We make ultrasonic cleaning baths and often sell them in pairs, one to wash and one to rinse. Our customers lift heavy baskets by hand, so we want to offer a movable lifting unit on a rack for two baths, which lowers a basket, moves it up and down in the liquid and lifts it out when the time is up.

1. We expect to build 30 a year, for at most 5,500 euros each in parts and labour.
2. The payload is 40 kg, basket included.
3. The baths are 600 x 450 mm inside and 800 x 530 mm outside, with rims 800 mm above the floor and centres 1,035 mm apart. Their rear feet, up to 55 mm across, stand 720 mm apart and 229 mm behind the bath's centre.
4. The basket's frame rests on two level supports 770 mm apart, each with two locating lugs 192 mm apart. Its floor hangs 410 mm below them. It must reach 300 mm below the rim, and clear the rim by 70 mm when moved.
5. Lowering and lifting take at most 8 s each. The motion in the bath is adjustable, typically 40 mm at 15 cycles a minute, for the whole wash.
6. One person moves the unit between baths with less than 80 N, and can feel when it is centred.
7. It must not start by accident, must stop on demand, and must not keep lowering if the basket catches.
8. Supply is 230 V, rated input 143 W, protection IP20. The air is damp, and electronics above a bath must be sealed against splashes.
9. It may be 1,850 mm high, to pass under extraction canopies, 2,400 mm long and 1,350 mm deep, and weigh 125 kg empty.
10. Empty or loaded, it must withstand a push at the top of 20% of its weight, up to 250 N, without tipping.
11. We have a general machine shop with welding and assembly, and regular suppliers for sheet metal, castings, mouldings, profiles, surface treatment, drives and electronics.

## Design

**What has to be lifted, and how far**

1. The basket needs 300 mm below the rim and 70 mm above it, so at least 370 mm of travel. I give the carriage 440 mm between its raised position and the lower buffer. The limit switches leave 419 mm of that for use. With about 12 kg of carriage and fork, the lift raises 52 kg, or 510 N.

**Carrying the column past the baths**

2. The lift is one column behind the baths, with a fork reaching forward. A trolley on the floor would need wheels near the basket's centre, 229 mm ahead of the baths' rear feet, and would run into those feet on every move. The column therefore hangs on a rail on the rack's upper beam, by two roller shoes above the rail and two below. At its foot, wheels bear on a rear beam.

3. Loaded, the column weighs about 100 kg, or 490 N on each upper roller. The basket hangs 360 mm ahead of the rail and the wheels run 453 mm below it, so the basket presses the two front wheels with 392 N x 360 / 453 = 312 N. A third wheel behind the beam holds the column when it is empty.

4. The operator pushes the column. A powered traverse would add a motor, a brake and guarding along a metre of travel, which the cost target doesn't allow. A spring ball drops into a notched catch at each bath. With 35 N on the ball, 45 degree flanks and friction of 0.15, it lets go at about 47 N; rolling adds some 10 N.

**A rack that is light but doesn't tip**

5. Rack and column are 60 x 60 mm slotted aluminium profile, about 16 m in all at 2.9 kg/m. Welded steel tube needs about 3 mm of wall to take threads for the fittings, and then weighs 5.3 kg/m. It would add some 40 kg and bring the machine to at least 140 kg, over the limit. The profile also arrives anodised and needs no jig, which suits 30 a year.

6. The front feet stand 44 mm further forward than the basket's centre, so the payload can't tip the rack. The outer rear feet stand 805 mm behind the front ones. Steel brackets on the front of the lower beam locate the baths' feet in 58 mm holes.

**Lifting and oscillating with one drive**

7. A belt runs from a drum at the column's foot over an idler at its head and down to the carriage. The alternative is a screw. At 370 mm in 8 s, a Tr 20 x 4 with 37% efficiency turns about 40 W into heat in its nut, and it needs grease beside a cleaning bath. The belt needs none.

8. The oscillation is the same drive reversing. An eccentric would need a second mechanism, and its stroke couldn't be set from the panel.

9. Five layers of belt reach a radius of 40.5 mm, so the worst torque is 510 N x 40.5 mm = 20.7 N m. The bought gear motor gives 28 N m and has a spring brake. At 18.4 rpm and a mean radius of 39 mm the belt runs at 75 mm/s. The webbing, 25 x 1.5 mm, holds 7 kN.

10. The carriage is an 8 mm aluminium plate on six profiled rollers, which run on two 10 mm hardened shafts. The basket's moment about the belt, 392 N x 446 mm = 175 N m, is taken over 540 mm between the outer rows: 324 N a row. Three studs are eccentric, to take out play.

11. The traverse plate stands off the column on 28 mm spacers, so that the carriage passes behind it. The carriage's domed nuts clear it by 2 mm.

**A fork that lives above the liquid**

12. The fork is welded from 30 x 30 x 2 stainless 304 tube, which stands the wet and carries the button leads inside. Each arm sees 200 N x 268 mm / 1,870 mm³ = 29 MPa at the front cross tube. The weakest section is that tube's bolt holes. If the tubes had no stiffness in twist and the shelf below gave no help, 749 N x 313 mm / 1,150 mm³ would give 204 MPa there, and each arm's own 14 N would make it 218, against a yield of 210. Closed tubes are stiff in twist, so the real stress is much lower, but it has to be worked out before release, and the fork gets a proof load.

**Stopping in time**

13. Both buttons in the arm tips must be held to start, and until the fork is down. If one is let go, the controller stops the lowering. This keeps the operator's hands off the bath's rim, which the arms approach to 42 mm. One cam-operated switch slows the lift near the top, and two more end the travel. The taut belt holds a fourth switch shut, which stops the lowering when the fork is held up. Rubber buffers stand beyond both ends.

14. The panel, controller and emergency stop sit in a bought IP65 enclosure at the column's head. The inverter and safety relay give off heat, so they stand under the vented hood at its foot, away from the bath.

**Making it**

- Profiles: sawn; only the rear beam is drilled.
- Hoods, brackets and fork shelf: laser-cut and bent stainless. Bends replace welded corners, and the shapes need no tooling.
- Carriage plate: laser-cut, with the stud holes reamed in a jig.
- Traverse plate, shoes and caps: milled. Blocks and stops: sawn flat bar with drilled or tapped holes.
- Drum, idler, axles and round spacers: turned.
- Bought: rails, rollers, gear motor, switches, blind roller, enclosure and electrics.

**Assembling and servicing it**

1. Join the rack; fit its feet, bath brackets and rail.
2. Join the uprights to the lower cross member, fit the lift rails, and run the carriage in from the top.
3. Close the head with the idler; fit switches, motor and drum, then thread the belt.
4. Fit the traverse plate, run the column onto the rail, and set the lower shoes from behind through their eccentric bushes. Add stops and catches.
5. Bolt on the fork; fit the blind, the box and last the hoods.

Cables that are changed in service have M12 plugs. The hoods come off by their side screws and one earth lead each, and the sprung slot nuts stay in place. The rail is oiled through four nipples.

**Check against the brief**

- Payload 40 kg: met by drive and belt; fork to be worked out and proof-loaded.
- Reach and clearance: met at the switches, 338 mm below the rim and 82 mm above it. The loaded fork's sag must stay under 12 mm, and is to be measured.
- 8 s: met. Lowering takes 419 / 75 = 5.6 s. Lifting takes 4.9 s to the slow-down switch, which leaves 3 s for the last 50 mm. The oscillation needs a mean of 20 mm/s; motor heating over a whole wash is to be tested.
- Push under 80 N: about 57 N, to be tested.
- Starting and stopping: laid out, but not yet safe. The emergency stop acts through the safety relay, but the start buttons only through the controller, where one fault could start the lift or keep it lowering. They need a two-hand safety relay, and a place for it. Functions to be tested.
- Catching: missed in part. If the fork is held up, the belt goes slack and the lowering stops. If only the basket catches, it lifts off the fork; the 12 kg of carriage and fork keep the belt taut, and the fork goes on down. A sealed switch beside each lug must therefore stop the lowering when the basket's frame lifts off; an empty fork then can't be lowered. How the four switches and their leads fit into the arms, which are 26 mm wide inside, has to be worked out.
- 143 W: to be tested. The belt takes 38 W. The gear motor makes 54 W of its motor's 120 W, so the motor must give 84 W; its losses and those of inverter, brake and controls have to be added. If the losses are too high, the inverter can slow the lift to 60 mm/s and still keep 8 s.
- IP20 and sealed electronics: to be tested, since the enclosure is drilled for its fittings.
- Damp air: not shown. The track rollers are bare bearing steel, and the inverter and safety relay stand behind vents; all need versions rated for damp.
- Size: met, 1,679 high of 1,850, 2,138 long of 2,400 and 1,191 mm deep of 1,350.
- Mass: met by estimate as drawn, 100 to 112 kg of 125; the changes below come on top. To be weighed.
- Tipping: too close to call, since the closest estimates pass by under a tenth. It must be worked out again from weighed parts, and tested; if it falls short, the outriggers or lower arms must grow. At 112 kg I estimate 240 N backward when empty, where 220 N is required, and 290 N forward when loaded, where 250 N is. If the machine weighs only 100 kg, the forward value falls to about 263 N. The lower arms are 340 mm long for this: 40 mm less would take off 1,373 N x 40 mm / 1,679 mm = 33 N, and the 230 N left would miss.
- 5,500 euros: not costed; parts and labour must be priced before release. Stock profile, the hand traverse and parts without tooling serve it.

Weak spots that I can't accept: the carriage hangs on one belt, with no fall catch. A bought load arrester for at least 52 kg must hold it from the column's head, where room has to be found. Once the fork is down, the wash runs on without the operator's hands on the buttons, and the arms come within 410 - 338 - 30 = 42 mm of the bath's rim. A pressure-sensitive edge under each arm must stop the drive during the wash. It has to give by more than the fork's stopping distance, and its relay needs a place, since the rail under the drive hood has only 110 - 106.5 = 3.5 mm left. Nothing locks or senses the traverse, so the operator must see that the fork is over a bath. A switch that closes only at the two catches must release the lowering; its place, and a way for its lead past the carriage, have to be worked out.

**What comes next**

1. Put five changes into the model that follows, which has none of them yet: the lug switches, the load arrester, the pressure-sensitive edges, the switch for the catches and the two-hand relay. All five hold up its release.
2. Choose track rollers, an inverter and a safety relay rated for damp.
3. Add the changes' mass to the estimate, price the whole machine, and work out the fork's stress and, again, the tipping.

design.py (build123d, millimetres) builds the pieces and their assembly, and ends with product, the parts list, where each made piece names the folder of its shop programs. Its other words: bodies: what moves as one, the first standing still; joins: how the copies of a body hold; joints: a tree, each at 0 in the pose drawn; holds_by: the pair that keeps a setting, or hand, or load; stops: copies that meet at the end of a range; couples: gears, screws, belts and cables; followers: pushed along until they touch; cables: drawn only; order: each copy with the way it comes from, and how far; show: about six seconds of the product at work; slings: cloth or cord fast to two bodies; bends: pressed aside as the other moves; in_place: wound, tied or threaded where it sits; carries: the load of its use; yearly: how many are made in a year; spec: the ratings, loads, sizes and flows of such a product; drives: what moves each axis; tools: tool points with their payload. Part 1 of 4:

FILE: design.py
"""Movable lifting unit for ultrasonic baths, on a rack for two tanks."""

import math
from functools import cache

from build123d import *


RIGHT, LEFT, BACK, FRONT, UP, DOWN = (1, 0, 0), (-1, 0, 0), (0, 1, 0), (0, -1, 0), (0, 0, 1), (0, 0, -1)
SIDES = (-1, 1)
ON_FACE = (Align.CENTER, Align.CENTER, Align.MIN)

# ISO metric screws
PITCH = {3: 0.5, 4: 0.7, 5: 0.8, 6: 1, 8: 1.25, 10: 1.5, 12: 1.75}
TAP_DRILL = {3: 2.5, 4: 3.3, 5: 4.2, 6: 5, 8: 6.8, 10: 8.5, 12: 10.2}
CLEAR = {3: 3.4, 4: 4.5, 5: 5.5, 6: 6.6, 8: 9, 10: 11}
HEAD_D = {3: 5.5, 4: 7, 5: 8.5, 6: 10, 8: 13, 10: 16}
KEY = {3: 2.5, 4: 3, 5: 4, 6: 5, 8: 6, 10: 8}
NUT = {4: (7, 3.2), 8: (13, 6.8), 10: (16, 8.4)}
WASHER = {8: (8.4, 16, 1.6)}
LARGE_WASHER = (8.4, 24, 2)  # ISO 7093
TOOTHED = {4: (4.3, 8, 0.5), 6: (6.4, 11, 0.7), 8: (8.4, 15, 0.8)}  # DIN 6798 A
SERRATED = {5: (5.3, 9, 0.6), 6: (6.4, 10, 0.7)}  # Schnorr S, which lie within a socket screw's head
RING_NUT, RING_NUT_H = {12: 15, 16: 19}, 3  # DIN 46319
WELD_NUT, WELD_NUT_COLLAR, WELD_NUT_HOLE = (10, 3.3), (6.9, 0.7), 7  # DIN 929 M5
SINK = 2.24

# Catalogue profile 60 x 60, slot 10
PROFILE, PROFILE_R = 60, 3
HALF = PROFILE / 2
SLOT_W, SLOT_LIP, CHAMBER_W, SLOT_DEPTH = 10.2, 4.5, 20, 12.5
PROFILE_WALL, CORE_D, CORE_BORE = 2, 16, 10
CAP_T = 4
SLOT_NUT, SLOT_NUT_COLLAR, SLOT_NUT_BALL = (20, 14, 10), 2, (4, 7)  # length, width, depth; the ball's size and place

# Rack
TANK_PITCH = 1035
TANKS = (0, TANK_PITCH)
FRAME_XS = [-483 + k * TANK_PITCH for k in range(3)]
POST_XS = [x - 10 for x in TANKS]
BEAM_X, BEAM_L = FRAME_XS[0] - HALF, 2 * TANK_PITCH + PROFILE
BEAM_Y, LOW_Z, HIGH_Z = -105, 60, 590
POST_L = HIGH_Z - LOW_Z - PROFILE
RACK_ARM_L, OUTRIGGER_L = 205, 290
LOWER_ARM_L, END_OUTRIGGER_L = 340, 380
FRONT_POST_Y = BEAM_Y - RACK_ARM_L
REAR_Y, REAR_Z = 150, LOW_Z + PROFILE
REAR_BOLT_ACCESS = (17, 49)  # down to the lower slot, where the bolt's head bears
FOOT_D, FOOT_PLATE, FOOT_END, FOOT_SCREWS = 58, (80, 30, 10), 15, (30, 52)
REAR_FOOT_OUT, REAR_FOOT_SCREWS = 40, (55, 77)
TANK_FOOT_X, TANK_BRACKET_W, TANK_BRACKET_H, TANK_BRACKET_L, TANK_BRACKET_T = 360, 78, 82, 95, 3
TANK_HOLE_D, TANK_HOLE_Y, TANK_SCREW_X = 58, 52, 26
END_STOP, END_STOP_SCREWS, END_STOP_GAP = (60, 40, 25), [(-15, -5), (15, -5)], 36  # the wheels meet them only if a rail stop is off
# 100 kg at 0.5 m/s crushes a buffer by 20 with 1.3 kN, 340 under the centre of mass: 1.5 kN on a shoe's roller, which bears 2.3
END_BUFFER, END_BUFFER_DEPTH = (30, 40, 8, 20), 22  # diameter, height, thread, stud
RAIL_STOP, RAIL_STOP_SCREW_X = (60, 30, 60), 16

# Column
COLUMN_W, COLUMN_Z, COLUMN_L = 340, 135, 1540
COLUMN_TOP = COLUMN_Z + COLUMN_L
OUTER_X, UPRIGHT_X, INNER_X = COLUMN_W / 2, COLUMN_W / 2 - HALF, COLUMN_W / 2 - PROFILE
HEAD_Z = COLUMN_TOP - PROFILE
FRONT_PLATE_H, FRONT_PLATE_T, FRONT_SCREW_ZS = 200, 2, (22, 182)
HOOD_T, HOOD_Y, HOOD_INSET, HOOD_CORNER_R = 1.5, 10, 19, 4
DRIVE_HOOD_Z, HOOD_SPLIT_Z = 153, 555
UPPER_HOOD_H, DRIVE_HOOD_H = COLUMN_TOP - HOOD_SPLIT_Z - 1, HOOD_SPLIT_Z - DRIVE_HOOD_Z
UPPER_HOOD_BACK, DRIVE_HOOD_BACK = 84, 218
UPPER_HOOD_SCREWS = (HOOD_INSET, UPPER_HOOD_H / 2, UPPER_HOOD_H - HOOD_INSET)
DRIVE_HOOD_SCREWS = (HOOD_INSET, DRIVE_HOOD_H - HOOD_INSET)
UPPER_HOOD_EARTH, DRIVE_HOOD_EARTH = (20, 70), (-140, 110)

# Traverse
OVERRUN = 10
SPACER_T, TRAVERSE_PLATE, TRAVERSE_Z, TRAVERSE_SCREW_Z = 28, (570, 120, 12), 572, 50
TRAVERSE_FACE = -SPACER_T - TRAVERSE_PLATE[2]
TRAVERSE_SCREWS = [(s * UPRIGHT_X, t * TRAVERSE_SCREW_Z) for s in SIDES for t in SIDES]
TRAVERSE_BORE = (15, 6.5)
TRACK_SHAFT_D, TRACK_SHAFT_Z, TRACK_H, TRACK_X, TRACK_L = 6, 10, 24, -312.5, 1660
TRACK_SCREW_XS, TRACK_BORE = [80 + 250 * k for k in range(7)], (9.5, 5)
SHOE_X, SHOE_L, SHOE_T, SHOE_LOW, SHOE_HIGH, SHOE_SCREW_X, SHOE_SCREW_Y = 226, 96, 32, -10.5, 17.5, 30, 7
SHOE_ROLLER, SHOE_SHIM = (8, 24, 11, 14), (8.1, 14, 0.5)  # LFR 50/8-6: bore, outside, width, axis to shaft; DIN 988
SHOE_Z = TRACK_SHAFT_Z + SHOE_ROLLER[3]
SHOE_POCKET, SHOE_POCKET_TOP, SHOE_BORE, SHOE_PIN_L = (32, SHOE_ROLLER[2] + 2 * SHOE_SHIM[2] + 0.1, 3), 13, (11, 8), 26
SHOE_BUSH, SHOE_BUSH_HEAD, SHOE_THROW = (10, 11.5), (14, 4), 0.75  # eccentric bushes, which set the lower shoes from behind
LOWER_SHOE_THREAD = 21
SHOE_CAP_T, SHOE_CAP_LOW, CAP_SCREW_Y, CAP_SCREW_DEPTH = 10, -12.2, 7, 10
NIPPLE_Y, NIPPLE_SHANK = -4, 5.5
FELT_W, FELT_TOP, FELT_T, FELT_R, FELT_BITE = 12, 0.5, 4, 3, 0.2
TRACK_Y = TRAVERSE_FACE - SHOE_T / 2
TRACK_SHAFT_H = TRACK_Y - (BEAM_Y + HALF)
UPPER_SHOE_SCREWS, LOWER_SHOE_SCREWS = ([(s * SHOE_X + u * SHOE_SCREW_X, HIGH_Z - TRAVERSE_Z + t * (SHOE_Z + SHOE_SCREW_Y)) for s in SIDES for u in SIDES] for t in (1, -1))
SHOE_BUSHES = [(x + SHOE_THROW, y) for x, y in LOWER_SHOE_SCREWS]
END_BUFFER_AT = (HIGH_Z - TRAVERSE_Z, TRAVERSE_PLATE[2] / 2)
DETENT_X, DETENT_Z, DETENT_BLOCK, DETENT_SCREW_X, DETENT_SCREW_DEPTH = -73, 522, (52, 24, 28), 17, 15
DETENT_SCREWS = [(DETENT_X + s * DETENT_SCREW_X, DETENT_Z - TRAVERSE_Z) for s in SIDES]
PLUNGER_Y, PLUNGER_L, BALL_D, BALL_STROKE = TRAVERSE_FACE - DETENT_BLOCK[2] / 2, 30, 8, 2.5
CATCH, CATCH_SPACER, CATCH_Y, CATCH_SCREW_X = (52, 76, 8), (52, 30, 15), 23, 13  # the lower shoes pass 3.5 above the catch
CATCH_Z = HIGH_Z - HALF - CATCH_SPACER[2] - CATCH[2]
NOTCH_DEPTH, NOTCH_RELIEF, CATCH_RAMP, CATCH_RAMP_ANGLE = 3.5, (2, 3.8), 3, 30
BALL_Z = CATCH_Z + NOTCH_DEPTH - BALL_D / 2 * math.sqrt(2)
WHEEL_D, WHEEL_W, WHEEL_PLAY = 40, 16, 0.5
WHEELS = [(x, REAR_Y + s * (HALF + WHEEL_D / 2) + WHEEL_PLAY * (s > 0)) for x, s in ((-125, -1), (125, -1), (0, 1))]

# Carriage and lift rails
STROKE, TOP_RESERVE = 440, 5
PLATE, PLATE_Z, PLATE_BACK = (208, 650, 8), 795, 2
PLATE_FACE, PLATE_TOP = PLATE_BACK - PLATE[2], PLATE_Z + PLATE[1]
STUD_X, STUD_ROWS, ECCENTRIC = 75, (30, 325, 570), 0.75
STUDS = [(s * STUD_X, z) for s in SIDES for z in STUD_ROWS]
LIFT_ROLLER = (12, 35, 16, 20.65)  # LFR 5201-10: bore, outside, width, axis to shaft
ROLLER_SPACER, PRELOAD = (17, 10.2, 8), 0.03  # the rollers are set against their shafts
SHAFT_D, RAIL_Z, RAIL_L, RAIL_BASE = 10, 336, 1080, 5
SHAFT_X, SHAFT_Y = STUD_X + LIFT_ROLLER[3], PLATE_BACK + ROLLER_SPACER[2] + LIFT_ROLLER[2] / 2
RAIL_SCREW_ZS = [40 + 250 * k for k in range(5)]
CAM, CAM_X, CAM_Z, CAM_RAMP, CAM_SCREW_ZS = (128, 40, 12), 58, 60, (34, 18), (47, 62)
GUIDE_BOLT, GUIDE_NOSE, GUIDE_XS, GUIDE_Z, PLATE_SCREW_DEPTH = (10, 48), 1, (-43, 0), 9, 14
GUIDE_ROLLER, GUIDE_BEARING, GUIDE_SHOULDER = (20, 30), (8, 16, 5), 14  # the belt bears on the left bolt, which carries a roller
GUIDE_SEAT, GUIDE_AXLE_D, GUIDE_GROOVE = GUIDE_BEARING[1] - 0.01, GUIDE_BEARING[0] - 0.01, (6, 0.75)  # M7; h6; DIN 6799
ANCHOR_X, ANCHOR_SCREW_ZS, ANCHOR_BLOCK, ANCHOR_EDGE = 15, (9, 39), (39, 48, 14), 8
ANCHOR_Z, ANCHOR_SLEEVE = sum(ANCHOR_SCREW_ZS) / 2, (12, 8.2, 28)
BAR, BAR_LAP, BAR_SCREW_X, BAR_SCREW_DOWN = (180, 35, 10), 19, 52, 7
BAR_Z = PLATE_TOP - BAR_LAP
STRIP, STRIP_SCREW_X = (208, 15, 2), 74
STRIP_Z = BAR_Z + BAR[1] - STRIP[1] / 2
PLATE_SUNK = ([(s * CAM_X, CAM_Z + z) for s in SIDES for z in CAM_SCREW_ZS] + [(x, GUIDE_Z) for x in GUIDE_XS]
              + [(ANCHOR_X, z) for z in ANCHOR_SCREW_ZS] + [(s * BAR_SCREW_X, PLATE[1] - BAR_SCREW_DOWN) for s in SIDES])

# Fork
FORK_W, FORK_L, FORK_BACK, FORK_Z = 800, 800, -10, 1290
TUBE, TUBE_WALL, TUBE_R = 30, 2, 3
ARM_X, TIP_Y, FORK_UNDER = (FORK_W - TUBE) / 2, FORK_BACK - FORK_L, FORK_Z - TUBE / 2
CROSS_L, CROSS_YS = FORK_W - 2 * TUBE, (-30, -133)
FORK_BOLT_X, FORK_ACCESS_D, WIRE_HOLE_D, WIRE_X = 72, 15, 14, -10
COIL_D, COIL_Y, COIL_ZS = 20, 70, (1330, 1530)
LUG, LUG_YS = (30, 15, 6), (-320, -512)
HANDLE_D, HANDLE_WALL, HANDLE_L, HANDLE_Y = 20, 1.5, 97, -796
INSERT_FLANGE, INSERT_PLUG, INSERT_R, BUTTON_D, BUTTON_STROKE = 5, 36, 2, 16, 1.5
INSERT_PLAY, INSERT_THREAD, INSERT_BORE, INSERT_SCREW = 0.3, 21, 13.5, 30
BRACKET_T, SHELF_W, SHELF_LEG = 3, 200, 94
SHELF_FRONT = CROSS_YS[1] - TUBE / 2
SHELF_SCREWS = [(s * 45, z) for s in SIDES for z in (-22, -78)]
STRUT_W, STRUT_Z, STRUT_FOOT, STRUT_FLAT, STRUT_SCREWS = 196, 1140, 23, 30, [(-74, 11), (74, 11)]
PLATE_BOLTS = [(x, FORK_UNDER + z - PLATE_Z) for x, z in SHELF_SCREWS] + [(x, STRUT_Z + z - PLATE_Z) for x, z in STRUT_SCREWS]

# Drive
# The raised fork has 4.5 turns wound, in five layers; the stroke takes off 1.8 and leaves 2.7, so that 40 N reach the belt's end
BELT_W, BELT_T, BELT_Y, BELT_LAYERS, PLY_GAP = 25, 1.5, 30, 5, 0.1
GUIDE_BASE = BELT_Y - GUIDE_ROLLER[1] / 2 - PLATE_BACK
GUIDE_CLIP = GUIDE_BASE + GUIDE_ROLLER[1] + 0.1
DRUM_X, DRUM_Z, DRUM_CORE, DRUM_FLANGE, DRUM_L, DRUM_HUB, DRUM_BORE = -22, 255, 66, 100, 44, 36, 20
FLANGE_T, BELT_ROOM, DRUM_ROOM = 3, 27, 30
DRUM_Y = BELT_Y - DRUM_ROOM / 2 - FLANGE_T
DRUM_KEY, KEYWAY_TO = (6, 32), 12.8  # DIN 6885 A
BELT_PIN, BELT_PIN_R, BELT_POCKET, BELT_SLIT, SLIT_ROUND = (6, 32), 24, (9.5, 33.2), (26.6, 4), 1.5
SLIT_MOUTH = DRUM_CORE / 2 - 0.2
DRUM_WASHER = (76, 3)
WIND_R = DRUM_CORE / 2 + (BELT_LAYERS - 1) * BELT_T
IDLER_D, IDLER_FLANGE, IDLER_Z, IDLER_BEARING, IDLER_SHOULDER = 50, 60, 1568, (10, 26, 8), 22
IDLER_SEAT = IDLER_BEARING[1] - 0.01  # M7
IDLER_X, IDLER_W = ANCHOR_X - BELT_T / 2 - IDLER_D / 2, BELT_ROOM + 2 * FLANGE_T
IDLER_FORK, IDLER_FORK_X, IDLER_FORK_T, IDLER_SCREW_X = (60, 39, 72), 8, 4, 14
KEEPER, KEEPER_HOLE, KEEPER_GAP = (6, 50), 5.97, 1.5  # keeps a slack belt on the idler
KEEPER_AT = (IDLER_D / 2 + BELT_T + KEEPER_GAP + KEEPER[0] / 2, -18)
IDLER_SPACER = (14, 10.2, (IDLER_FORK[1] - IDLER_W) / 2 - 0.1)
AXLE_D, AXLE_L, AXLE_NOSE, AXLE_GROOVE = IDLER_BEARING[0] - 0.01, 54, 0.5, (8, 1.05)  # DIN 6799
AXLE_CLIP = IDLER_FORK[1] / 2 + IDLER_FORK_T + 0.1
MOTOR_BRACKET_W, MOTOR_BRACKET_T, MOTOR_BRACKET_H, MOTOR_BRACKET_BACK = 334, 5, 180, 215
MOTOR_BRACKET_ZS, GEAR_PILOT, GEAR_PCD = (62, 165), 50, 75
GEAR_SCREWS = [(s * GEAR_PCD / 8 ** 0.5, t * GEAR_PCD / 8 ** 0.5) for s in SIDES for t in SIDES]
GEAR_Y = PROFILE + MOTOR_BRACKET_T
CORD_AT, CORD_TAB, CORD_RELIEF, CORD_NOTCH, CORD_SPIRAL = (145, 38), (44, 53), (6, 16), (26, 53), 78  # the cord leaves backward, beyond the rear feet
MOTOR_D, MOTOR_X, MOTOR_DEPTH, MOTOR_TOP = 116, -23, 66, 275
NAME_PLATE, NAME_PLATE_AT, ENCODER_AT = (30, 72, 0.5), (-30, 139), (-96, 180)
MOTOR_RPM, GEAR_RATIO, GEAR_NM = 1380, 75, 28
BUFFER, BUFFER_X, BUFFER_OFFSET = (20, 20, 6, 8), 35, 17
BUFFER_ARM, BUFFER_ARM_T, BUFFER_SCREWS = (90, 55, 54), 8, (21, 43)
SWITCH_X, SWITCH_T, SWITCH_SCREWS, SWITCH_TOP = 84, 16, [(-10, 38), (10, 38)], 62
SWITCH_ATS = [(-1, 862), (1, 912), (1, 480)]  # side and height: slow, top, bottom
SWITCH_PLATE, SWITCH_PLATE_X, SWITCH_PLATE_Z, SWITCH_PLATE_SCREWS = (88, 44, 4), 112, 38, (-11, 11)
SWITCH_Y = PROFILE + SWITCH_PLATE[2] + SWITCH_T / 2
LEVER_L, LEVER_ROLLER, LEVER_FREE, LEVER_OUT = 40, 14, 30, SWITCH_X - CAM_X
LEVER_TRIP = 25  # from its free position to where the contact changes over
LEVER_ANGLE = math.acos((SWITCH_Y - PLATE_BACK - CAM[1] - LEVER_ROLLER / 2) / LEVER_L)
# The taut belt holds a fourth switch shut, just under the idler
SLACK_Z, SLACK_BLOCK, SLACK_BLOCK_X, SLACK_SCREW_DEPTH = 1440, (50, 40, 35), 15, 12
SLACK_X, SLACK_Y, SLACK_BELT_X = SLACK_BLOCK[2] + SWITCH_T / 2 - INNER_X, BELT_Y + LEVER_OUT, -36.7
SLACK_ANGLE, SLACK_FREE = math.asin((SLACK_BELT_X - LEVER_ROLLER / 2 - SLACK_X) / LEVER_L), 35
CLIP_ZS, CLIP_LANE, CLIP_HEIGHT, HEAD_CLIP_X = (560, 1160, 1440), 14, 13.5, 72
CLIP_LANES = [CLIP_LANE * (k - 1.5) for k in range(4)]
SOCKET_L, PLUG_L, PLUG_GRIP = 13, 42, 8  # M12 x 1 to IEC 61076-2-101
DRIVE_RAIL_AT = (86, 134)  # on the motor bracket, under the drive hood

# Blind
BLIND_W, BLIND_T, BLIND_TUBE, BLIND_COIL, BLIND_Z, BLIND_AXLE = 208, 0.5, 30, 36, 1577, 8
BLIND_Y = PLATE_BACK - BLIND_COIL / 2
HOLDER, HOLDER_SCREW_Z, HOLDER_BORE, HOLDER_SOCKET = (46, 40, 30), 11, (9.5, 6), 14

# Control box
BOX, BOX_Z, BOX_R, BOX_WALL, LID_T, LID_WALL = (310, 160, 85), 1596, 7, 4, 30, 6
BOX_Y, BOX_BRACKET_W, BOX_BRACKET_T, BOX_BRACKET_Z, BOX_BRACKET_FLANGE = -150, 320, 2, 1520, 34
BOX_BRACKET_H, BOX_BRACKET_SCREWS = COLUMN_TOP - BOX_BRACKET_Z, (17, 128)
NOTCH_Z, NOTCH_H, NOTCH_Y, NOTCH_R = 35, 65, 26, 6
ROOM_R, BOSS_R, BOSS_BLEND, SEAM = 25, 6, 2.5, 0.6
GASKET_LINE, GASKET, GROOVE, TONGUE = 2, (2.1, 2), (2.4, 3), (1.2, 1.4)  # from the hollow's edge; widths and heights
LID_SCREWS = [(x, s * 73) for x in (-148, 0, 148) for s in SIDES]
LID_BORE, LID_INSERT, LID_BOSS, LID_BEVEL, PANEL_H, PANEL_DEPTH = (8, 4.5), (5, 8), 13, 6, 132, 1.5
PANEL_Z = BOX[2] + LID_T - PANEL_DEPTH
HMI_AT, HMI, HMI_CUT, HMI_CUT_R = (-66, -3), (150, 118, 5), (134, 102), 3.5
HMI_SCREWS = [(s * 71, t * 40) for s in SIDES for t in SIDES]
KEYPAD, SCREEN, SCREEN_Y, HMI_KEYS = (142, 110, 1), (106, 58), 12, [(-40 + 26.5 * k, -38) for k in range(4)]
STOP_AT, STOP_HOLE, STOP_DISC, MUSHROOM_D, STOP_STROKE = (93, -27), 22.3, 76, 38, 4
MAINS_BUTTON_AT = (15, 64)
SEAL_T, SEAL_GAP, PANEL_SEAL_T, PANEL_SEAL_GAP = 1, 0.8, 2, 1.4  # the flat seals of what passes through the box, free and squeezed
BOX_SCREWS = [(s * 112, y) for s in SIDES for y in (-56, 38)]
GLAND_Y, GLAND_PLAY = 60, 0.2
BOX_SOCKETS = {"encoder": -124, "slow": -100, "slack": -76, "fork": -52, "top": 22, "drive": 46}
GLANDS = {"earth": (71, 12), "inverter": (95, 16), "mains": (121, 16)}
ENTRIES = {**{name: (x, 12) for name, x in BOX_SOCKETS.items()}, **GLANDS}
CHASSIS, CHASSIS_Y = (284, 110, 2), -9
CHASSIS_Z = BOX_WALL + CHASSIS[2]
HAT_Y, HAT_X, HAT_L, HAT_SCREW_X, HAT_H = -4, 76, 110, 30, 7.5  # top-hat rail EN 60715
EARTH_AT = (134, -42)
BOARD, BOARD_R, BOARD_AT, BOARD_Z, STANDOFF_HOLE = (96, 80, 1.6), 2, (-92, -9), BOX_WALL + 10, 4.2
BOARD_HOLES = [(s * 43, t * 35) for s in SIDES for t in SIDES]
SOCKETS = {"encoder": (-31, 26), "slow": (-15, 26), "slack": (-3, 26), "fork": (12, 26), "top": (29, 26), "drive": (41, 0), "supply": (27, -30), "panel": (-27, -30)}
UNITS = {"Power supply": (35, 90, 55), "Terminal block": (32, 56, 40), "Inverter": (60, 155, 130), "Safety relay": (22.5, 99, 114), "Rail clamp": (8, 44, 35)}  # width, height, depth
BOX_ROW = ("Rail clamp", "Power supply", "Terminal block", "Rail clamp")
DRIVE_ROW = ("Rail clamp", "Inverter", "Rail clamp", "Safety relay", "Rail clamp")


# ---------------------------------------------------------------- features

def at(x, y, z, way=UP, across=None):
    """A place whose z points along way, and whose x along across."""
    return Location(Plane((x, y, z), x_dir=across or (BACK if way[0] else RIGHT), z_dir=way))


def flat(points, z=0):
    return [Pos(x, y, z) for x, y in points]


def holes(places, d, depth=None):
    with Locations(*places):
        Hole(d / 2, depth)


def drilled(places, d, depth):
    """Blind holes that end in the drill's point."""
    tip = d / 2 / math.tan(math.radians(59))
    with Locations(*places):
        add(turned([(0, 0), (d / 2, 0), (d / 2, -depth), (0, -depth - tip)]), mode=Mode.SUBTRACT)


def tapped(places, d, depth):
    """Blind threads, drilled three pitches deeper."""
    drilled(places, TAP_DRILL[d], depth + 3 * PITCH[d])
    holes(places, d, depth)


def sunk(places, d):
    """Countersinks for ISO 10642."""
    with Locations(*places):
        CounterSinkHole(CLEAR[d] / 2, SINK * d / 2, counter_sink_angle=90)


def counterbored(places, d, bore):
    with Locations(*places):
        CounterBoreHole(CLEAR[d] / 2, bore[0] / 2, bore[1])


def turned(profile):
    """A solid of revolution about z through (radius, z) points."""
    return Solid.revolve(Face(Wire.make_polygon([(r, 0, z) for r, z in profile])), 360, Axis.Z)


def disc(d, z0, z1, x=0, y=0, mode=Mode.ADD):
    with Locations((x, y, z0)):
        Cylinder(d / 2, z1 - z0, align=ON_FACE, mode=mode)


def block(w, h, z0, z1, x=0, y=0, r=0, mode=Mode.ADD):
    with BuildSketch(Plane.XY.offset(z0)) as outline:
        with Locations((x, y)):
            RectangleRounded(w, h, r) if r else Rectangle(w, h)
    extrude(outline.sketch, z1 - z0, mode=mode)


def hexagon(flats, z0, z1, mode=Mode.ADD):
    with BuildSketch(Plane.XY.offset(z0)) as outline:
        RegularPolygon(flats / 2, 6, major_radius=False)
    extrude(outline.sketch, z1 - z0, mode=mode)


def folded(plane, middle, t):
    """The section of sheet t thick, bent along its middle line with an inner radius of t."""
    with BuildSketch(plane) as section:
        with BuildLine():
            FilletPolyline(*middle, radius=1.5 * t)
        trace(line_width=t)
    return section.sketch


def sleeve(outer, bore, length, edge=0.3):
    with BuildPart() as p:
        disc(outer, 0, length)
        Hole(bore / 2)
        chamfer(p.edges().filter_by(GeomType.CIRCLE).group_by(SortBy.RADIUS)[-1], edge)
    return p.part


# ---------------------------------------------------------------- profiles and rack

@cache
def profile_section():
    floor = HALF - SLOT_DEPTH
    skin, cheek, inner, rib = HALF - PROFILE_WALL, CHAMBER_W / 2 + PROFILE_WALL, floor - PROFILE_WALL, PROFILE_WALL / 2
    core = CORE_D / 2
    with BuildSketch() as s:
        RectangleRounded(PROFILE, PROFILE, PROFILE_R)
        Circle(CORE_BORE / 2, mode=Mode.SUBTRACT)
        with PolarLocations(0, 4):
            with Locations((HALF - SLOT_LIP / 2, 0)):
                Rectangle(SLOT_LIP, SLOT_W, mode=Mode.SUBTRACT)
            with Locations(((floor + HALF - SLOT_LIP) / 2, 0)):
                Rectangle(SLOT_DEPTH - SLOT_LIP, CHAMBER_W, mode=Mode.SUBTRACT)
            Polygon((floor, cheek), (skin, cheek), (skin, skin), (cheek, skin), (cheek, floor), align=None, mode=Mode.SUBTRACT)
            Polygon((core, rib), (inner, rib), (inner, cheek - rib), (cheek - rib, inner), (rib, inner), (rib, core), (core * 0.7, core * 0.7), align=None, mode=Mode.SUBTRACT)
    return s.sketch


@cache
def profile(length):
    with BuildPart() as p:
        extrude(profile_section(), length)
    return p.part


def make_upright():
    return profile(COLUMN_L)


def make_cross_member():
    return profile(2 * INNER_X)


def make_rack_beam():
    return profile(BEAM_L)


def make_rack_post():
    return profile(POST_L)


def make_rack_arm():
    return profile(RACK_ARM_L)


def make_lower_arm():
    return profile(LOWER_ARM_L)


def make_outrigger():
    return profile(OUTRIGGER_L)


def make_end_outrigger():
    return profile(END_OUTRIGGER_L)


@cache
def make_rear_beam():
    bolts = [at(0, HALF, x - BEAM_X, BACK) for x in FRAME_XS]
    with BuildPart() as p:
        extrude(profile_section(), BEAM_L)
        drilled(bolts, *REAR_BOLT_ACCESS)
    return p.part


def foot_plate(screws):
    _, width, t = FOOT_PLATE
    length = FOOT_PLATE[0] + screws[0] - FOOT_SCREWS[0]
    with BuildPart() as p:
        block(length, width, 0, t, x=length / 2 - FOOT_END)
        holes([Pos()], 10)
        holes([Pos(x, 0) for x in screws], CLEAR[8])
    return p.part


@cache
def make_foot_plate():
    return foot_plate(FOOT_SCREWS)


@cache
def make_rear_foot_plate():
    return foot_plate(REAR_FOOT_SCREWS)


@cache
def make_tank_bracket():
    t = TANK_BRACKET_T
    with BuildPart() as p:
        extrude(folded(Plane.YZ, [(-t / 2, TANK_BRACKET_H), (-t / 2, t / 2), (-TANK_BRACKET_L, t / 2)], t), TANK_BRACKET_W / 2, both=True)
        holes([Pos(0, -TANK_HOLE_Y)], TANK_HOLE_D)
        holes([at(s * TANK_SCREW_X, 0, LOW_Z, FRONT) for s in SIDES], CLEAR[8])
    return p.part


@cache
def make_end_stop():
    with BuildPart() as p:
        Box(*END_STOP, align=ON_FACE)
        holes(flat(END_STOP_SCREWS), CLEAR[8])
    return p.part


@cache
def make_rail_stop():
    with BuildPart() as p:
        Box(*RAIL_STOP, align=ON_FACE)
        holes([Pos(s * RAIL_STOP_SCREW_X, 0) for s in SIDES], CLEAR[8])
    return p.part


@cache
def make_catch():
    """Origin under the beam's slot; z points down, toward the ball."""
    w, length, t = CATCH
    run = CATCH_RAMP / math.tan(math.radians(CATCH_RAMP_ANGLE))
    with BuildPart() as p:
        with BuildSketch(Plane.XZ.offset(CATCH_Y - length / 2)):
            Polygon((-w / 2, 0), (w / 2, 0), (w / 2, t - CATCH_RAMP), (w / 2 - run, t), (NOTCH_DEPTH, t), (0, t - NOTCH_DEPTH), (-NOTCH_DEPTH, t),
                    (run - w / 2, t), (-w / 2, t - CATCH_RAMP), align=None)
            with Locations((0, t)):
                SlotOverall(2 * NOTCH_RELIEF[1], NOTCH_RELIEF[0], rotation=90, mode=Mode.SUBTRACT)
        extrude(amount=length)
        holes([Pos(s * CATCH_SCREW_X, 0) for s in SIDES], CLEAR[6])
    return p.part


@cache
def make_catch_spacer():
    with BuildPart() as p:
        Box(*CATCH_SPACER, align=ON_FACE)
        holes([Pos(s * CATCH_SCREW_X, 0) for s in SIDES], CLEAR[6])
    return p.part


# ---------------------------------------------------------------- traverse

@cache
def make_traverse_plate():
    t = TRAVERSE_PLATE[2]
    with BuildPart() as p:
        Box(*TRAVERSE_PLATE, align=ON_FACE)
        counterbored(flat(TRAVERSE_SCREWS, t), 8, TRAVERSE_BORE)
        holes(flat(UPPER_SHOE_SCREWS), 6)
        holes(flat(SHOE_BUSHES), SHOE_BUSH[0])
        tapped([at(s * TRAVERSE_PLATE[0] / 2, *END_BUFFER_AT, (s, 0, 0)) for s in SIDES], END_BUFFER[2], END_BUFFER_DEPTH)
        sunk([at(x, y, 0, DOWN) for x, y in DETENT_SCREWS], 6)
    return p.part


@cache
def make_traverse_spacer():
    with BuildPart() as p:
        Box(PROFILE, TRAVERSE_PLATE[1], SPACER_T, align=ON_FACE)
        holes([Pos(0, t * TRAVERSE_SCREW_Z) for t in SIDES], CLEAR[8])
    return p.part


def shoe_body():
    """Origin on the roller's axis, in the face that lies on the traverse plate; the rail is toward -y."""
    with BuildPart() as p:
        block(SHOE_L, SHOE_HIGH - SHOE_LOW, 0, SHOE_T, y=(SHOE_HIGH + SHOE_LOW) / 2)
        with BuildSketch(Plane.XZ.offset(-SHOE_POCKET_TOP)):
            with Locations((0, SHOE_T / 2)):
                RectangleRounded(*SHOE_POCKET)
        extrude(amount=SHOE_POCKET_TOP - SHOE_LOW, mode=Mode.SUBTRACT)
        drilled([at(0, 0, 0, DOWN)], SHOE_ROLLER[0], SHOE_PIN_L + 1)
        tapped([at(s * SHOE_L / 2, CAP_SCREW_Y, SHOE_T / 2, (s, 0, 0)) for s in SIDES], 4, CAP_SCREW_DEPTH)
    return p.part


@cache
def make_roller_shoe():
    with BuildPart() as p:
        add(shoe_body())
        counterbored([Pos(s * SHOE_SCREW_X, SHOE_SCREW_Y, SHOE_T) for s in SIDES], 6, SHOE_BORE)
    return p.part


@cache
def make_lower_shoe():
    """Screwed on from behind, where a key reaches it with the column on its track."""
    with BuildPart() as p:
        add(shoe_body())
        tapped([at(s * SHOE_SCREW_X, SHOE_SCREW_Y, 0, DOWN) for s in SIDES], 6, LOWER_SHOE_THREAD)
    return p.part


@cache
def felt_pocket():
    """Open toward the shaft."""
    with BuildSketch() as s:
        with Locations((0, FELT_TOP)):
            RectangleRounded(FELT_W, FELT_TOP - SHOE_CAP_LOW + 3 * FELT_R, FELT_R, align=(Align.CENTER, Align.MAX))
    return s.sketch


@cache
def make_shoe_cap():
    """The nipple's hole opens onto a felt in the cap's inner face."""
    with BuildPart() as p:
        block(SHOE_T, SHOE_HIGH - SHOE_CAP_LOW, 0, SHOE_CAP_T, y=(SHOE_HIGH + SHOE_CAP_LOW) / 2)
        holes([Pos(0, -SHOE_ROLLER[3])], TRACK_SHAFT_D + 0.8)
        sunk([Pos(0, CAP_SCREW_Y, SHOE_CAP_T)], 4)
        holes([Pos(0, NIPPLE_Y)], 5)
        extrude(felt_pocket(), FELT_T, mode=Mode.SUBTRACT)
    return p.part


@cache
def make_shoe_felt():
    """Holds the oil, wicks it to the shaft from above or below, and wipes the shaft."""
    with BuildPart() as p:
        extrude(felt_pocket(), FELT_T)
        block(SHOE_T, SHOE_T, 0, FELT_T, y=SHOE_CAP_LOW - SHOE_T / 2, mode=Mode.SUBTRACT)
        holes([Pos(0, -SHOE_ROLLER[3] - FELT_BITE)], TRACK_SHAFT_D)
    return p.part


@cache
def make_detent_block():
    """The plunger is screwed to its height from below, and locked there by a set screw from the front."""
    w, h, t = DETENT_BLOCK
    with BuildPart() as p:
        Box(w, h, t, align=ON_FACE)
        holes([at(0, 0, t / 2, BACK)], 12)
        holes([Pos(0, 0, t)], 8, t / 2)
        tapped([at(s * DETENT_SCREW_X, 0, 0, DOWN) for s in SIDES], 6, DETENT_SCREW_DEPTH)
    return p.part


# ---------------------------------------------------------------- column

@cache
def make_front_plate():
    with BuildPart() as p:
        block(COLUMN_W, FRONT_PLATE_H, 0, FRONT_PLATE_T, y=FRONT_PLATE_H / 2, r=1)
        holes([Pos(s * UPRIGHT_X, z) for s in SIDES for z in FRONT_SCREW_ZS], CLEAR[6])
    return p.part


def hood(height, back, lid_to, screws, earth):
    """A channel round the back of the column, with a flange that closes its top."""
    t = HOOD_T
    x, y, shoulder = OUTER_X + t / 2, back - t / 2, height - 2 * t
    with BuildPart() as p:
        extrude(folded(Plane.XY, [(-x, HOOD_Y), (-x, y), (x, y), (x, HOOD_Y)], t), shoulder, dir=UP)
        fillet(p.edges().filter_by(Axis.X).group_by(Axis.Y)[0], HOOD_CORNER_R)
        extrude(folded(Plane.YZ, [(y, shoulder - t), (y, height - t / 2), (lid_to, height - t / 2)], t), OUTER_X - 2 * t, both=True)
        holes([at(0, HALF, z, RIGHT) for z in screws], CLEAR[5])
        holes([Pos(*earth, height)], 4, 2 * t)  # stud M4
    return p.part


@cache
def make_upper_hood():
    return hood(UPPER_HOOD_H, UPPER_HOOD_BACK, PROFILE + 1, UPPER_HOOD_SCREWS, UPPER_HOOD_EARTH)


@cache
def make_drive_hood():
    vents = [(s * 55, DRIVE_HOOD_H - 40 - 14 * k) for s in SIDES for k in range(5)]
    with BuildPart() as p:
        add(hood(DRIVE_HOOD_H, DRIVE_HOOD_BACK, UPPER_HOOD_BACK + 1, DRIVE_HOOD_SCREWS, DRIVE_HOOD_EARTH))
        with BuildSketch(Plane.XZ.offset(-DRIVE_HOOD_BACK)):
            with Locations(*vents):
                SlotOverall(80, 6)
            with Locations((CORD_AT[0], 0)):
                SlotOverall(2 * CORD_NOTCH[1], CORD_NOTCH[0], rotation=90)
        extrude(amount=HOOD_T, mode=Mode.SUBTRACT)
    return p.part


@cache
def make_motor_bracket():
    """Carries the gear motor and the inverter on its upright leg, the lower wheels on its level one, and the cord's gland on a tab."""
    t, back, axis = MOTOR_BRACKET_T, MOTOR_BRACKET_BACK, at(DRUM_X, PROFILE, DRUM_Z - DRIVE_HOOD_Z, FRONT)
    (tab_w, tab_h), (slot_w, slot_l) = CORD_TAB, CORD_RELIEF
    with BuildPart() as p:
        extrude(folded(Plane.YZ, [(PROFILE + t / 2, MOTOR_BRACKET_H), (PROFILE + t / 2, t / 2), (back, t / 2)], t), MOTOR_BRACKET_W / 2, both=True)
        block(tab_w + 2 * slot_w, 2 * slot_l, 0, t, CORD_AT[0], back, mode=Mode.SUBTRACT)
        extrude(folded(Plane.YZ.offset(CORD_AT[0]), [(back - 2 * slot_l, t / 2), (back - t / 2, t / 2), (back - t / 2, tab_h)], t), tab_w / 2, both=True)
        holes([axis], GEAR_PILOT + 0.3, 2 * t)
        holes([axis * place for place in flat(GEAR_SCREWS)], CLEAR[6], 2 * t)
        holes([at(s * UPRIGHT_X, PROFILE, z, FRONT) for s in SIDES for z in MOTOR_BRACKET_ZS], CLEAR[8], 2 * t)
        holes([at(DRIVE_RAIL_AT[0] + s * HAT_SCREW_X, PROFILE, DRIVE_RAIL_AT[1], FRONT) for s in SIDES], 4, 2 * t)
        holes(flat(WHEELS), CLEAR[10])
        holes([at(CORD_AT[0], back, CORD_AT[1], BACK)], 16, 2 * t)  # M16 x 1.5
    return p.part


@cache
def make_drum():
    """Origin in the front face. The belt's end loop goes through a slit with a rounded mouth into a pocket, where a pin keeps it."""
    bore, core, flange, hub = DRUM_BORE / 2, DRUM_CORE / 2, DRUM_FLANGE / 2, DRUM_HUB / 2
    a, b, c = FLANGE_T, FLANGE_T + DRUM_ROOM, 2 * FLANGE_T + DRUM_ROOM
    with BuildPart() as slit:
        for level, flare in ((BELT_PIN_R, 0), (SLIT_MOUTH, 2 * SLIT_ROUND + 0.04)):
            with BuildSketch(Plane.YZ.offset(level)):
                with Locations((0, (a + b) / 2)):
                    SlotOverall(BELT_SLIT[0] + flare, BELT_SLIT[1] + flare, rotation=90)
            extrude(amount=flange - level)
        fillet(slit.faces().filter_by(Axis.X).sort_by(Axis.X)[1].inner_wires()[0].edges(), SLIT_ROUND)
    with BuildPart() as p:
        add(turned([(bore, 0), (flange, 0), (flange, a), (core, a), (core, b), (flange, b), (flange, c), (hub, c), (hub, DRUM_L), (bore, DRUM_L)]))
        block(KEYWAY_TO, DRUM_KEY[0], 0, DRUM_L, x=KEYWAY_TO / 2, mode=Mode.SUBTRACT)
        holes([Pos(BELT_PIN_R, 0)], *BELT_POCKET)
        add(slit.part, mode=Mode.SUBTRACT)
    return p.part


@cache
def make_drum_washer():
    with BuildPart() as p:
        disc(DRUM_WASHER[0], 0, DRUM_WASHER[1])
        Hole(CLEAR[6] / 2)
    return p.part


@cache
def make_idler():
    seat, shoulder, rim, flange = IDLER_SEAT / 2, IDLER_SHOULDER / 2, IDLER_D / 2, IDLER_FLANGE / 2
    depth, w = IDLER_BEARING[2], IDLER_W
    with BuildPart() as p:
        add(turned([(seat, 0), (flange, 0), (flange, FLANGE_T), (rim, FLANGE_T), (rim, w - FLANGE_T), (flange, w - FLANGE_T), (flange, w), (seat, w),
                    (seat, w - depth), (shoulder, w - depth), (shoulder, depth), (seat, depth)]))
    return p.part


@cache
def make_idler_axle():
    with BuildPart() as p:
        disc(AXLE_D, -AXLE_L / 2, AXLE_L / 2)
        chamfer(p.edges().filter_by(GeomType.CIRCLE), AXLE_NOSE)
        for s in SIDES:
            near, far = s * AXLE_CLIP, s * (AXLE_CLIP + AXLE_GROOVE[1])
            add(turned([(AXLE_GROOVE[0] / 2, near), (IDLER_BEARING[0], near), (IDLER_BEARING[0], far), (AXLE_GROOVE[0] / 2, far)]), mode=Mode.SUBTRACT)
    return p.part


@cache
def make_idler_spacer():
    return sleeve(*IDLER_SPACER)


@cache
def make_idler_fork():
    (length, inside, drop), t = IDLER_FORK, IDLER_FORK_T
    y, axis = (inside + t) / 2, at(0, 0, IDLER_Z - HEAD_Z, FRONT)
    with BuildPart() as p:
        extrude(folded(Plane.YZ.offset(IDLER_FORK_X), [(-y, -drop), (-y, -t / 2), (y, -t / 2), (y, -drop)], t), length / 2, both=True)
        holes([Pos(s * IDLER_SCREW_X, 0) for s in SIDES], CLEAR[6], 2 * t)
        holes([axis], IDLER_BEARING[0])
        holes([axis * Pos(*KEEPER_AT)], KEEPER_HOLE)
    return p.part


@cache
def make_buffer_arm():
    """An angle: the long leg along x carries the buffer, the short one lies on the upright."""
    (long, short, width), t = BUFFER_ARM, BUFFER_ARM_T
    with BuildPart() as p:
        with BuildSketch():
            Polygon((0, 0), (long, 0), (long, t), (t, t), (t, short), (0, short), align=None)
        extrude(amount=width / 2, both=True)
        holes([at(INNER_X - BUFFER_X, 0, s * BUFFER_OFFSET, FRONT) for s in SIDES], 6)
        holes([at(0, y, 0, LEFT) for y in BUFFER_SCREWS], CLEAR[6])
    return p.part


@cache
def make_switch_plate():
    w, h, t = SWITCH_PLATE
    with BuildPart() as p:
        block(w, h, 0, t, r=3)
        holes([Pos(UPRIGHT_X - SWITCH_PLATE_X, y) for y in SWITCH_PLATE_SCREWS], CLEAR[5])
        holes([Pos(SWITCH_X - SWITCH_PLATE_X + x, y - SWITCH_PLATE_Z) for x, y in SWITCH_SCREWS], 4)
    return p.part


@cache
def make_slack_block():
    """Origin on the upright's slot, x toward the back; it sets the slack-belt switch off toward the belt."""
    w, h, t = SLACK_BLOCK
    with BuildPart() as p:
        block(w, h, 0, t, x=SLACK_BLOCK_X)
        holes([Pos(0, y) for y in SWITCH_PLATE_SCREWS], CLEAR[5])
        tapped([Pos(SLACK_Y - HALF + x, 0, t) for x, _ in SWITCH_SCREWS], 4, SLACK_SCREW_DEPTH)
    return p.part


@cache
def make_blind_holder():
    w, h, t = HOLDER
    with BuildPart() as p:
        block(w, h, 0, t, x=w / 2)
        counterbored([Pos(HALF, s * HOLDER_SCREW_Z, t) for s in SIDES], 5, HOLDER_BORE)
        drilled([at(0, 0, -BLIND_Y, LEFT)], BLIND_AXLE, HOLDER_SOCKET)
        holes([Pos(HOLDER_SOCKET / 2, 0, t)], 4, t + BLIND_Y)
    return p.part


# ---------------------------------------------------------------- carriage and fork

@cache
def make_carriage_plate():
    w, h, t = PLATE
    with BuildPart() as p:
        block(w, h, 0, t, y=h / 2)
        holes(flat(STUDS), 10)
        sunk(flat(PLATE_SUNK, t), 5)
        holes(flat(PLATE_BOLTS), CLEAR[8])
        holes([Pos(WIRE_X, FORK_Z - PLATE_Z)], 12)
    return p.part


@cache
def make_roller_spacer():
    return sleeve(*ROLLER_SPACER)


@cache
def make_cam():
    """x runs up the plate and y stands out from it."""
    (length, height, t), (run, fall) = CAM, CAM_RAMP
    with BuildPart() as p:
        with BuildSketch():
            Polygon((0, 0), (length, 0), (length, height - fall), (length - run, height), (run, height), (0, height - fall), align=None)
        extrude(amount=t / 2, both=True)
        tapped([at(x, 0, 0, FRONT) for x in CAM_SCREW_ZS], 5, PLATE_SCREW_DEPTH)
    return p.part


@cache
def make_guide_bolt():
    d, length = GUIDE_BOLT
    with BuildPart() as p:
        disc(d, -length, 0)
        chamfer(p.edges().sort_by(Axis.Z)[0], GUIDE_NOSE)
        tapped([Pos()], 5, PLATE_SCREW_DEPTH)
    return p.part


@cache
def make_guide_axle():
    base, seat, groove, end = GUIDE_BOLT[0] / 2, GUIDE_AXLE_D / 2, GUIDE_GROOVE[0] / 2, -GUIDE_BOLT[1]
    near, far = -GUIDE_CLIP, -GUIDE_CLIP - GUIDE_GROOVE[1]
    with BuildPart() as p:
        add(turned([(0, 0), (base, 0), (base, -GUIDE_BASE), (seat, -GUIDE_BASE), (seat, near), (groove, near), (groove, far), (seat, far), (seat, end), (0, end)]))
        chamfer(p.edges().sort_by(Axis.Z)[0], AXLE_NOSE)
        tapped([Pos()], 5, PLATE_SCREW_DEPTH)
    return p.part


@cache
def make_guide_roller():
    seat, shoulder, rim = GUIDE_SEAT / 2, GUIDE_SHOULDER / 2, GUIDE_ROLLER[0] / 2
    depth, w = GUIDE_BEARING[2], GUIDE_ROLLER[1]
    with BuildPart() as p:
        add(turned([(seat, 0), (rim, 0), (rim, w), (seat, w), (seat, w - depth), (shoulder, w - depth), (shoulder, depth), (seat, depth)]))
        chamfer(p.edges().filter_by(GeomType.CIRCLE).group_by(SortBy.RADIUS)[-1], AXLE_NOSE)
    return p.part


@cache
def make_anchor_block():
    """Origin on the anchor's axis; its underside meets the lower buffer."""
    w, h, t = ANCHOR_BLOCK
    with BuildPart() as p:
        block(w, h, 0, t, x=w / 2 - ANCHOR_EDGE)
        holes([Pos()], 8)
        holes([Pos(0, z - ANCHOR_Z) for z in ANCHOR_SCREW_ZS], 5)
    return p.part

@cache
def make_anchor_sleeve():
    return sleeve(*ANCHOR_SLEEVE)


@cache
def make_blind_bar():
    w, h, t = BAR
    with BuildPart() as p:
        block(w, h, 0, t, y=h / 2)
        holes([Pos(s * BAR_SCREW_X, BAR_LAP - BAR_SCREW_DOWN) for s in SIDES], 5)
        holes([Pos(s * STRIP_SCREW_X, STRIP_Z - BAR_Z) for s in SIDES], 4)
    return p.part


@cache
def make_blind_strip():
    with BuildPart() as p:
        block(*STRIP[:2], 0, STRIP[2], r=1)
        holes([Pos(s * STRIP_SCREW_X, 0) for s in SIDES], CLEAR[4])
    return p.part


def square_tube(z0, z1):
    block(TUBE, TUBE, z0, z1, r=TUBE_R)
    block(TUBE - 2 * TUBE_WALL, TUBE - 2 * TUBE_WALL, z0, z1, r=TUBE_R - TUBE_WALL, mode=Mode.SUBTRACT)


@cache
def make_left_arm():
    with BuildPart() as p:
        square_tube(0, FORK_L)
        holes([at(TUBE / 2, 0, FORK_BACK - CROSS_YS[0], RIGHT)], WIRE_HOLE_D, 2 * TUBE_WALL)
        holes([at(0, -TUBE / 2, FORK_L - INSERT_SCREW, FRONT)], CLEAR[3], 2 * TUBE_WALL)
    return p.part


@cache
def make_right_arm():
    with BuildPart() as p:
        add(mirror(make_left_arm(), Plane.YZ, mode=Mode.PRIVATE))
    return p.part


@cache
def make_rear_cross_tube():
    with BuildPart() as p:
        square_tube(-CROSS_L / 2, CROSS_L / 2)
        holes([at(TUBE / 2, 0, WIRE_X, RIGHT)], WIRE_HOLE_D, 2 * TUBE_WALL)
    return p.part


@cache
def make_front_cross_tube():
    with BuildPart() as p:
        square_tube(-CROSS_L / 2, CROSS_L / 2)
        holes([at(0, 0, s * FORK_BOLT_X, BACK) for s in SIDES], CLEAR[8])
        holes([at(0, TUBE / 2, s * FORK_BOLT_X, BACK) for s in SIDES], FORK_ACCESS_D, 2 * TUBE_WALL)
    return p.part


@cache
def make_basket_lug():
    with BuildPart() as p:
        Box(*LUG, align=ON_FACE)
    return p.part


@cache
def make_handle():
    with BuildPart() as p:
        disc(HANDLE_D, 0, HANDLE_L)
        Hole(HANDLE_D / 2 - HANDLE_WALL)
    return p.part


@cache
def make_tip_insert():
    plug = TUBE - 2 * TUBE_WALL - INSERT_PLAY
    with BuildPart() as p:
        block(TUBE, TUBE, 0, INSERT_FLANGE, r=TUBE_R)
        block(plug, plug, -INSERT_PLUG, 0, r=INSERT_R)
        Hole(INSERT_BORE / 2)
        drilled([Pos(0, 0, INSERT_FLANGE)], BUTTON_D - 1, INSERT_THREAD + 2)
        holes([Pos(0, 0, INSERT_FLANGE)], BUTTON_D, INSERT_THREAD)  # M16 x 1
        holes([at(0, -plug / 2, -INSERT_SCREW, FRONT)], 3, plug / 2)
    return p.part


@cache
def make_fork_shelf():
    t = BRACKET_T
    with BuildPart() as p:
        extrude(folded(Plane.YZ, [(PLATE_FACE - t / 2, -SHELF_LEG), (PLATE_FACE - t / 2, -t / 2), (SHELF_FRONT, -t / 2)], t), SHELF_W / 2, both=True)
        holes([at(x, PLATE_FACE, z, FRONT) for x, z in SHELF_SCREWS], CLEAR[8])
        holes([Pos(s * FORK_BOLT_X, CROSS_YS[1]) for s in SIDES], CLEAR[8])
    return p.part


@cache
def make_fork_strut():
    t = BRACKET_T
    y, top = PLATE_FACE - t / 2, FORK_UNDER - STRUT_Z - 1.5 * t
    with BuildPart() as p:
        extrude(folded(Plane.YZ, [(y, 0), (y, STRUT_FOOT), (SHELF_FRONT + STRUT_FLAT, top), (SHELF_FRONT, top)], t), STRUT_W / 2, both=True)
        holes([at(x, y, z, FRONT) for x, z in STRUT_SCREWS], CLEAR[8], t)
        holes([Pos(s * FORK_BOLT_X, CROSS_YS[1], top) for s in SIDES], CLEAR[8], t)
    return p.part


# ---------------------------------------------------------------- control box

@cache
def make_box_bracket():
    t = BOX_BRACKET_T
    x, tip, web = (BOX_BRACKET_W - t) / 2, BOX_BRACKET_W / 2 - BOX_BRACKET_FLANGE, at(0, BOX_Y, BOX_Z - BOX_BRACKET_Z, FRONT)
    with BuildPart() as p:
        extrude(folded(Plane.XY, [(-tip, -t / 2), (-x, -t / 2), (-x, BOX_Y + t / 2), (x, BOX_Y + t / 2), (x, -t / 2), (tip, -t / 2)], t), BOX_BRACKET_H, dir=UP)
        with BuildSketch(Plane.YZ):
            with Locations((0, NOTCH_Z + NOTCH_H / 2)):
                RectangleRounded(2 * NOTCH_Y, NOTCH_H, NOTCH_R)
        extrude(amount=BOX[0], both=True, mode=Mode.SUBTRACT)
        screws = [at(s * UPRIGHT_X, 0, z, FRONT) for s in SIDES for z in BOX_BRACKET_SCREWS]
        holes(screws, CLEAR[6], 2 * t)
        holes([Pos(0, BOX_Y) * place for place in screws], 11, 2 * t)  # for the key
        holes([web * place for place in flat(BOX_SCREWS)], WELD_NUT_HOLE, 2 * t)
        for x, d in ENTRIES.values():
            holes([web * Pos(x, GLAND_Y)], d + 7, 2 * t)
    return p.part


@cache
def make_chassis():
    w, h, t = CHASSIS
    with BuildPart() as p:
        block(w, h, 0, t, y=CHASSIS_Y, r=6)
        holes(flat(BOX_SCREWS), CLEAR[5])
        holes([Pos(*BOARD_AT) * place for place in flat(BOARD_HOLES)], STANDOFF_HOLE)  # standoffs M3
        holes([Pos(HAT_X + s * HAT_SCREW_X, HAT_Y) for s in SIDES] + [Pos(*EARTH_AT)], 4)
    return p.part


@cache
def make_controller_board():
    with BuildPart() as p:
        block(*BOARD[:2], 0, BOARD[2], r=BOARD_R)
        holes(flat(BOARD_HOLES), 3.2)
    return p.part


# ---------------------------------------------------------------- bought: fasteners and fittings

@cache
def screw(d, length):
    with BuildPart() as p:
        add(turned([(0, -length), (0.42 * d, -length), (d / 2, 0.08 * d - length), (d / 2, 0), (HEAD_D[d] / 2, 0), (HEAD_D[d] / 2, 0.9 * d), (HEAD_D[d] / 2 - 0.08 * d, d), (0, d)]))
        hexagon(KEY[d], 0.45 * d, d, Mode.SUBTRACT)
    return p.part


@cache
def sunk_screw(d, length):
    with BuildPart() as p:
        add(turned([(0, -length), (d / 2, -length), (d / 2, (1 - SINK) * d / 2), (SINK * d / 2, 0), (0, 0)]))
        hexagon(KEY[d - 1], -0.44 * d, 0, Mode.SUBTRACT)
    return p.part


@cache
def set_screw(d, length):
    with BuildPart() as p:
        disc(d, -length, 0)
        hexagon(d / 2, -0.5 * d, 0, Mode.SUBTRACT)
    return p.part


@cache
def nut(d, height=None):
    with BuildPart() as p:
        hexagon(NUT[d][0], 0, height or NUT[d][1])
        Hole(d / 2)
    return p.part


@cache
def lock_nut(d):
    flats, height = NUT[d]
    with BuildPart() as p:
        hexagon(flats, 0, height)
        add(turned([(0, height), (0.47 * flats, height), (0.4 * flats, height + 0.3 * d), (0, height + 0.3 * d)]))
        Hole(d / 2)
    return p.part


@cache
def ring_nut(d):
    with BuildPart() as p:
        hexagon(RING_NUT[d], 0, RING_NUT_H)
        Hole(d / 2)
    return p.part


@cache
def round_head_screw(d, length, head, height):
    with BuildPart() as p:
        add(turned([(0, -length), (d / 2, -length), (d / 2, 0), (head / 2, 0), (head / 2, 0.4 * height), (head / 4, height), (0, height)]))
        hexagon(head / 3, 0.4 * height, height, Mode.SUBTRACT)
    return p.part


@cache
def grommet():
    neck, lip = WIRE_HOLE_D / 2, WIRE_HOLE_D / 2 + 1.5
    with BuildPart() as p:
        add(turned([(4, 2), (lip, 2), (lip, 0), (neck, 0), (neck, -TUBE_WALL), (lip, -TUBE_WALL), (neck - 0.5, -TUBE_WALL - 2), (4, -TUBE_WALL - 2)]))
    return p.part


@cache
def dome_nut(d):
    r = 0.475 * NUT[d][0]
    with BuildPart() as p:
        hexagon(NUT[d][0], 0, 0.8 * d)
        with BuildSketch(Plane.XZ):
            with BuildLine():
                Polyline((0, 2 * d), (0, 0.8 * d), (r, 0.8 * d), (r, 2 * d - r))
                RadiusArc((r, 2 * d - r), (0, 2 * d), -r)
            make_face()
        revolve()
        disc(d, 0, 1.2 * d, mode=Mode.SUBTRACT)
    return p.part


@cache
def ring(bore, outer, height):
    with BuildPart() as p:
        disc(outer, 0, height)
        Hole(bore / 2)
    return p.part


@cache
def shaft(d, length):
    with BuildPart() as p:
        disc(d, 0, length)
    return p.part


@cache
def pin(d, length):
    with BuildPart() as p:
        disc(d, 0, length)
        chamfer(p.edges().filter_by(GeomType.CIRCLE), d / 10)
    return p.part


@cache
def circlip(groove, outer, t):
    with BuildPart() as p:
        add(ring(groove, outer, t))
        block(outer / 2, groove - 1, 0, t, x=outer / 4, mode=Mode.SUBTRACT)
    return p.part


@cache
def weld_nut():
    """Origin in the face that lies on the sheet; its collar centres it in the hole."""
    with BuildPart() as p:
        hexagon(WELD_NUT[0], 0, WELD_NUT[1])
        disc(WELD_NUT_COLLAR[0], -WELD_NUT_COLLAR[1], 0)
        Hole(2.5)
    return p.part


@cache
def slot_nut(d):
    """A roll-in nut, whose sprung ball bears on the slot's floor and keeps it in place without its screw. Origin on the profile's face, x along the slot."""
    (length, width, depth), (ball, x), collar = SLOT_NUT, SLOT_NUT_BALL, SLOT_W - 0.4
    with BuildPart() as p:
        with BuildSketch(Plane.YZ):
            half = [(collar / 2, -SLOT_NUT_COLLAR), (collar / 2, -SLOT_LIP), (width / 2, -SLOT_LIP), (width / 2, 2.5 - depth), (collar / 2, -depth)]
            Polygon(*half, *[(-y, z) for y, z in reversed(half)], align=None)
        extrude(amount=length / 2, both=True)
        Hole(d / 2)
        with Locations((x, 0, 0)):
            add(turned([(0, -depth), (ball / 2, -depth), (ball / 2, ball / 4 - SLOT_DEPTH), (ball / 4, -SLOT_DEPTH), (0, -SLOT_DEPTH)]))  # the ball
    return p.part


@cache
def connector():
    """A sleeve in one profile's slot, whose screw draws a hammer nut against the lips of the other's."""
    with BuildPart() as p:
        block(7.5, CHAMBER_W - 0.6, 0, 22, x=-SLOT_LIP - 3.75)
        block(11.5, SLOT_W - 0.4, -SLOT_LIP, 22, x=-6.25)
        block(11.5, CHAMBER_W - 0.6, -10, -SLOT_LIP, x=-6.25)
        disc(9, 22, 28, x=-6)
    return p.part


@cache
def profile_cap():
    with BuildPart() as p:
        block(PROFILE, PROFILE, 0, CAP_T, r=PROFILE_R)
        disc(CORE_BORE + 0.04, -12, 0)
    return p.part


@cache
def foot(top):
    with BuildPart() as p:
        add(turned([(0, 0), (FOOT_D / 2, 0), (FOOT_D / 2, 2.5), (8, 11), (5, 11), (5, top), (0, top)]))
        hexagon(14, 11, 14)
    return p.part


@cache
def gland(d, cable):
    flats, height = {12: (15, 22), 16: (19, 25)}[d]
    with BuildPart() as p:
        disc(d, -8, 0)
        hexagon(flats, 0, 3.5)
        add(turned([(0, 3.5), (0.4 * flats, 3.5), (0.4 * flats, 5.5), (0.555 * flats, 5.5), (0.555 * flats, height - 5), (0.4 * flats, height), (0, height)]))
        Hole(cable / 2)
    return p.part
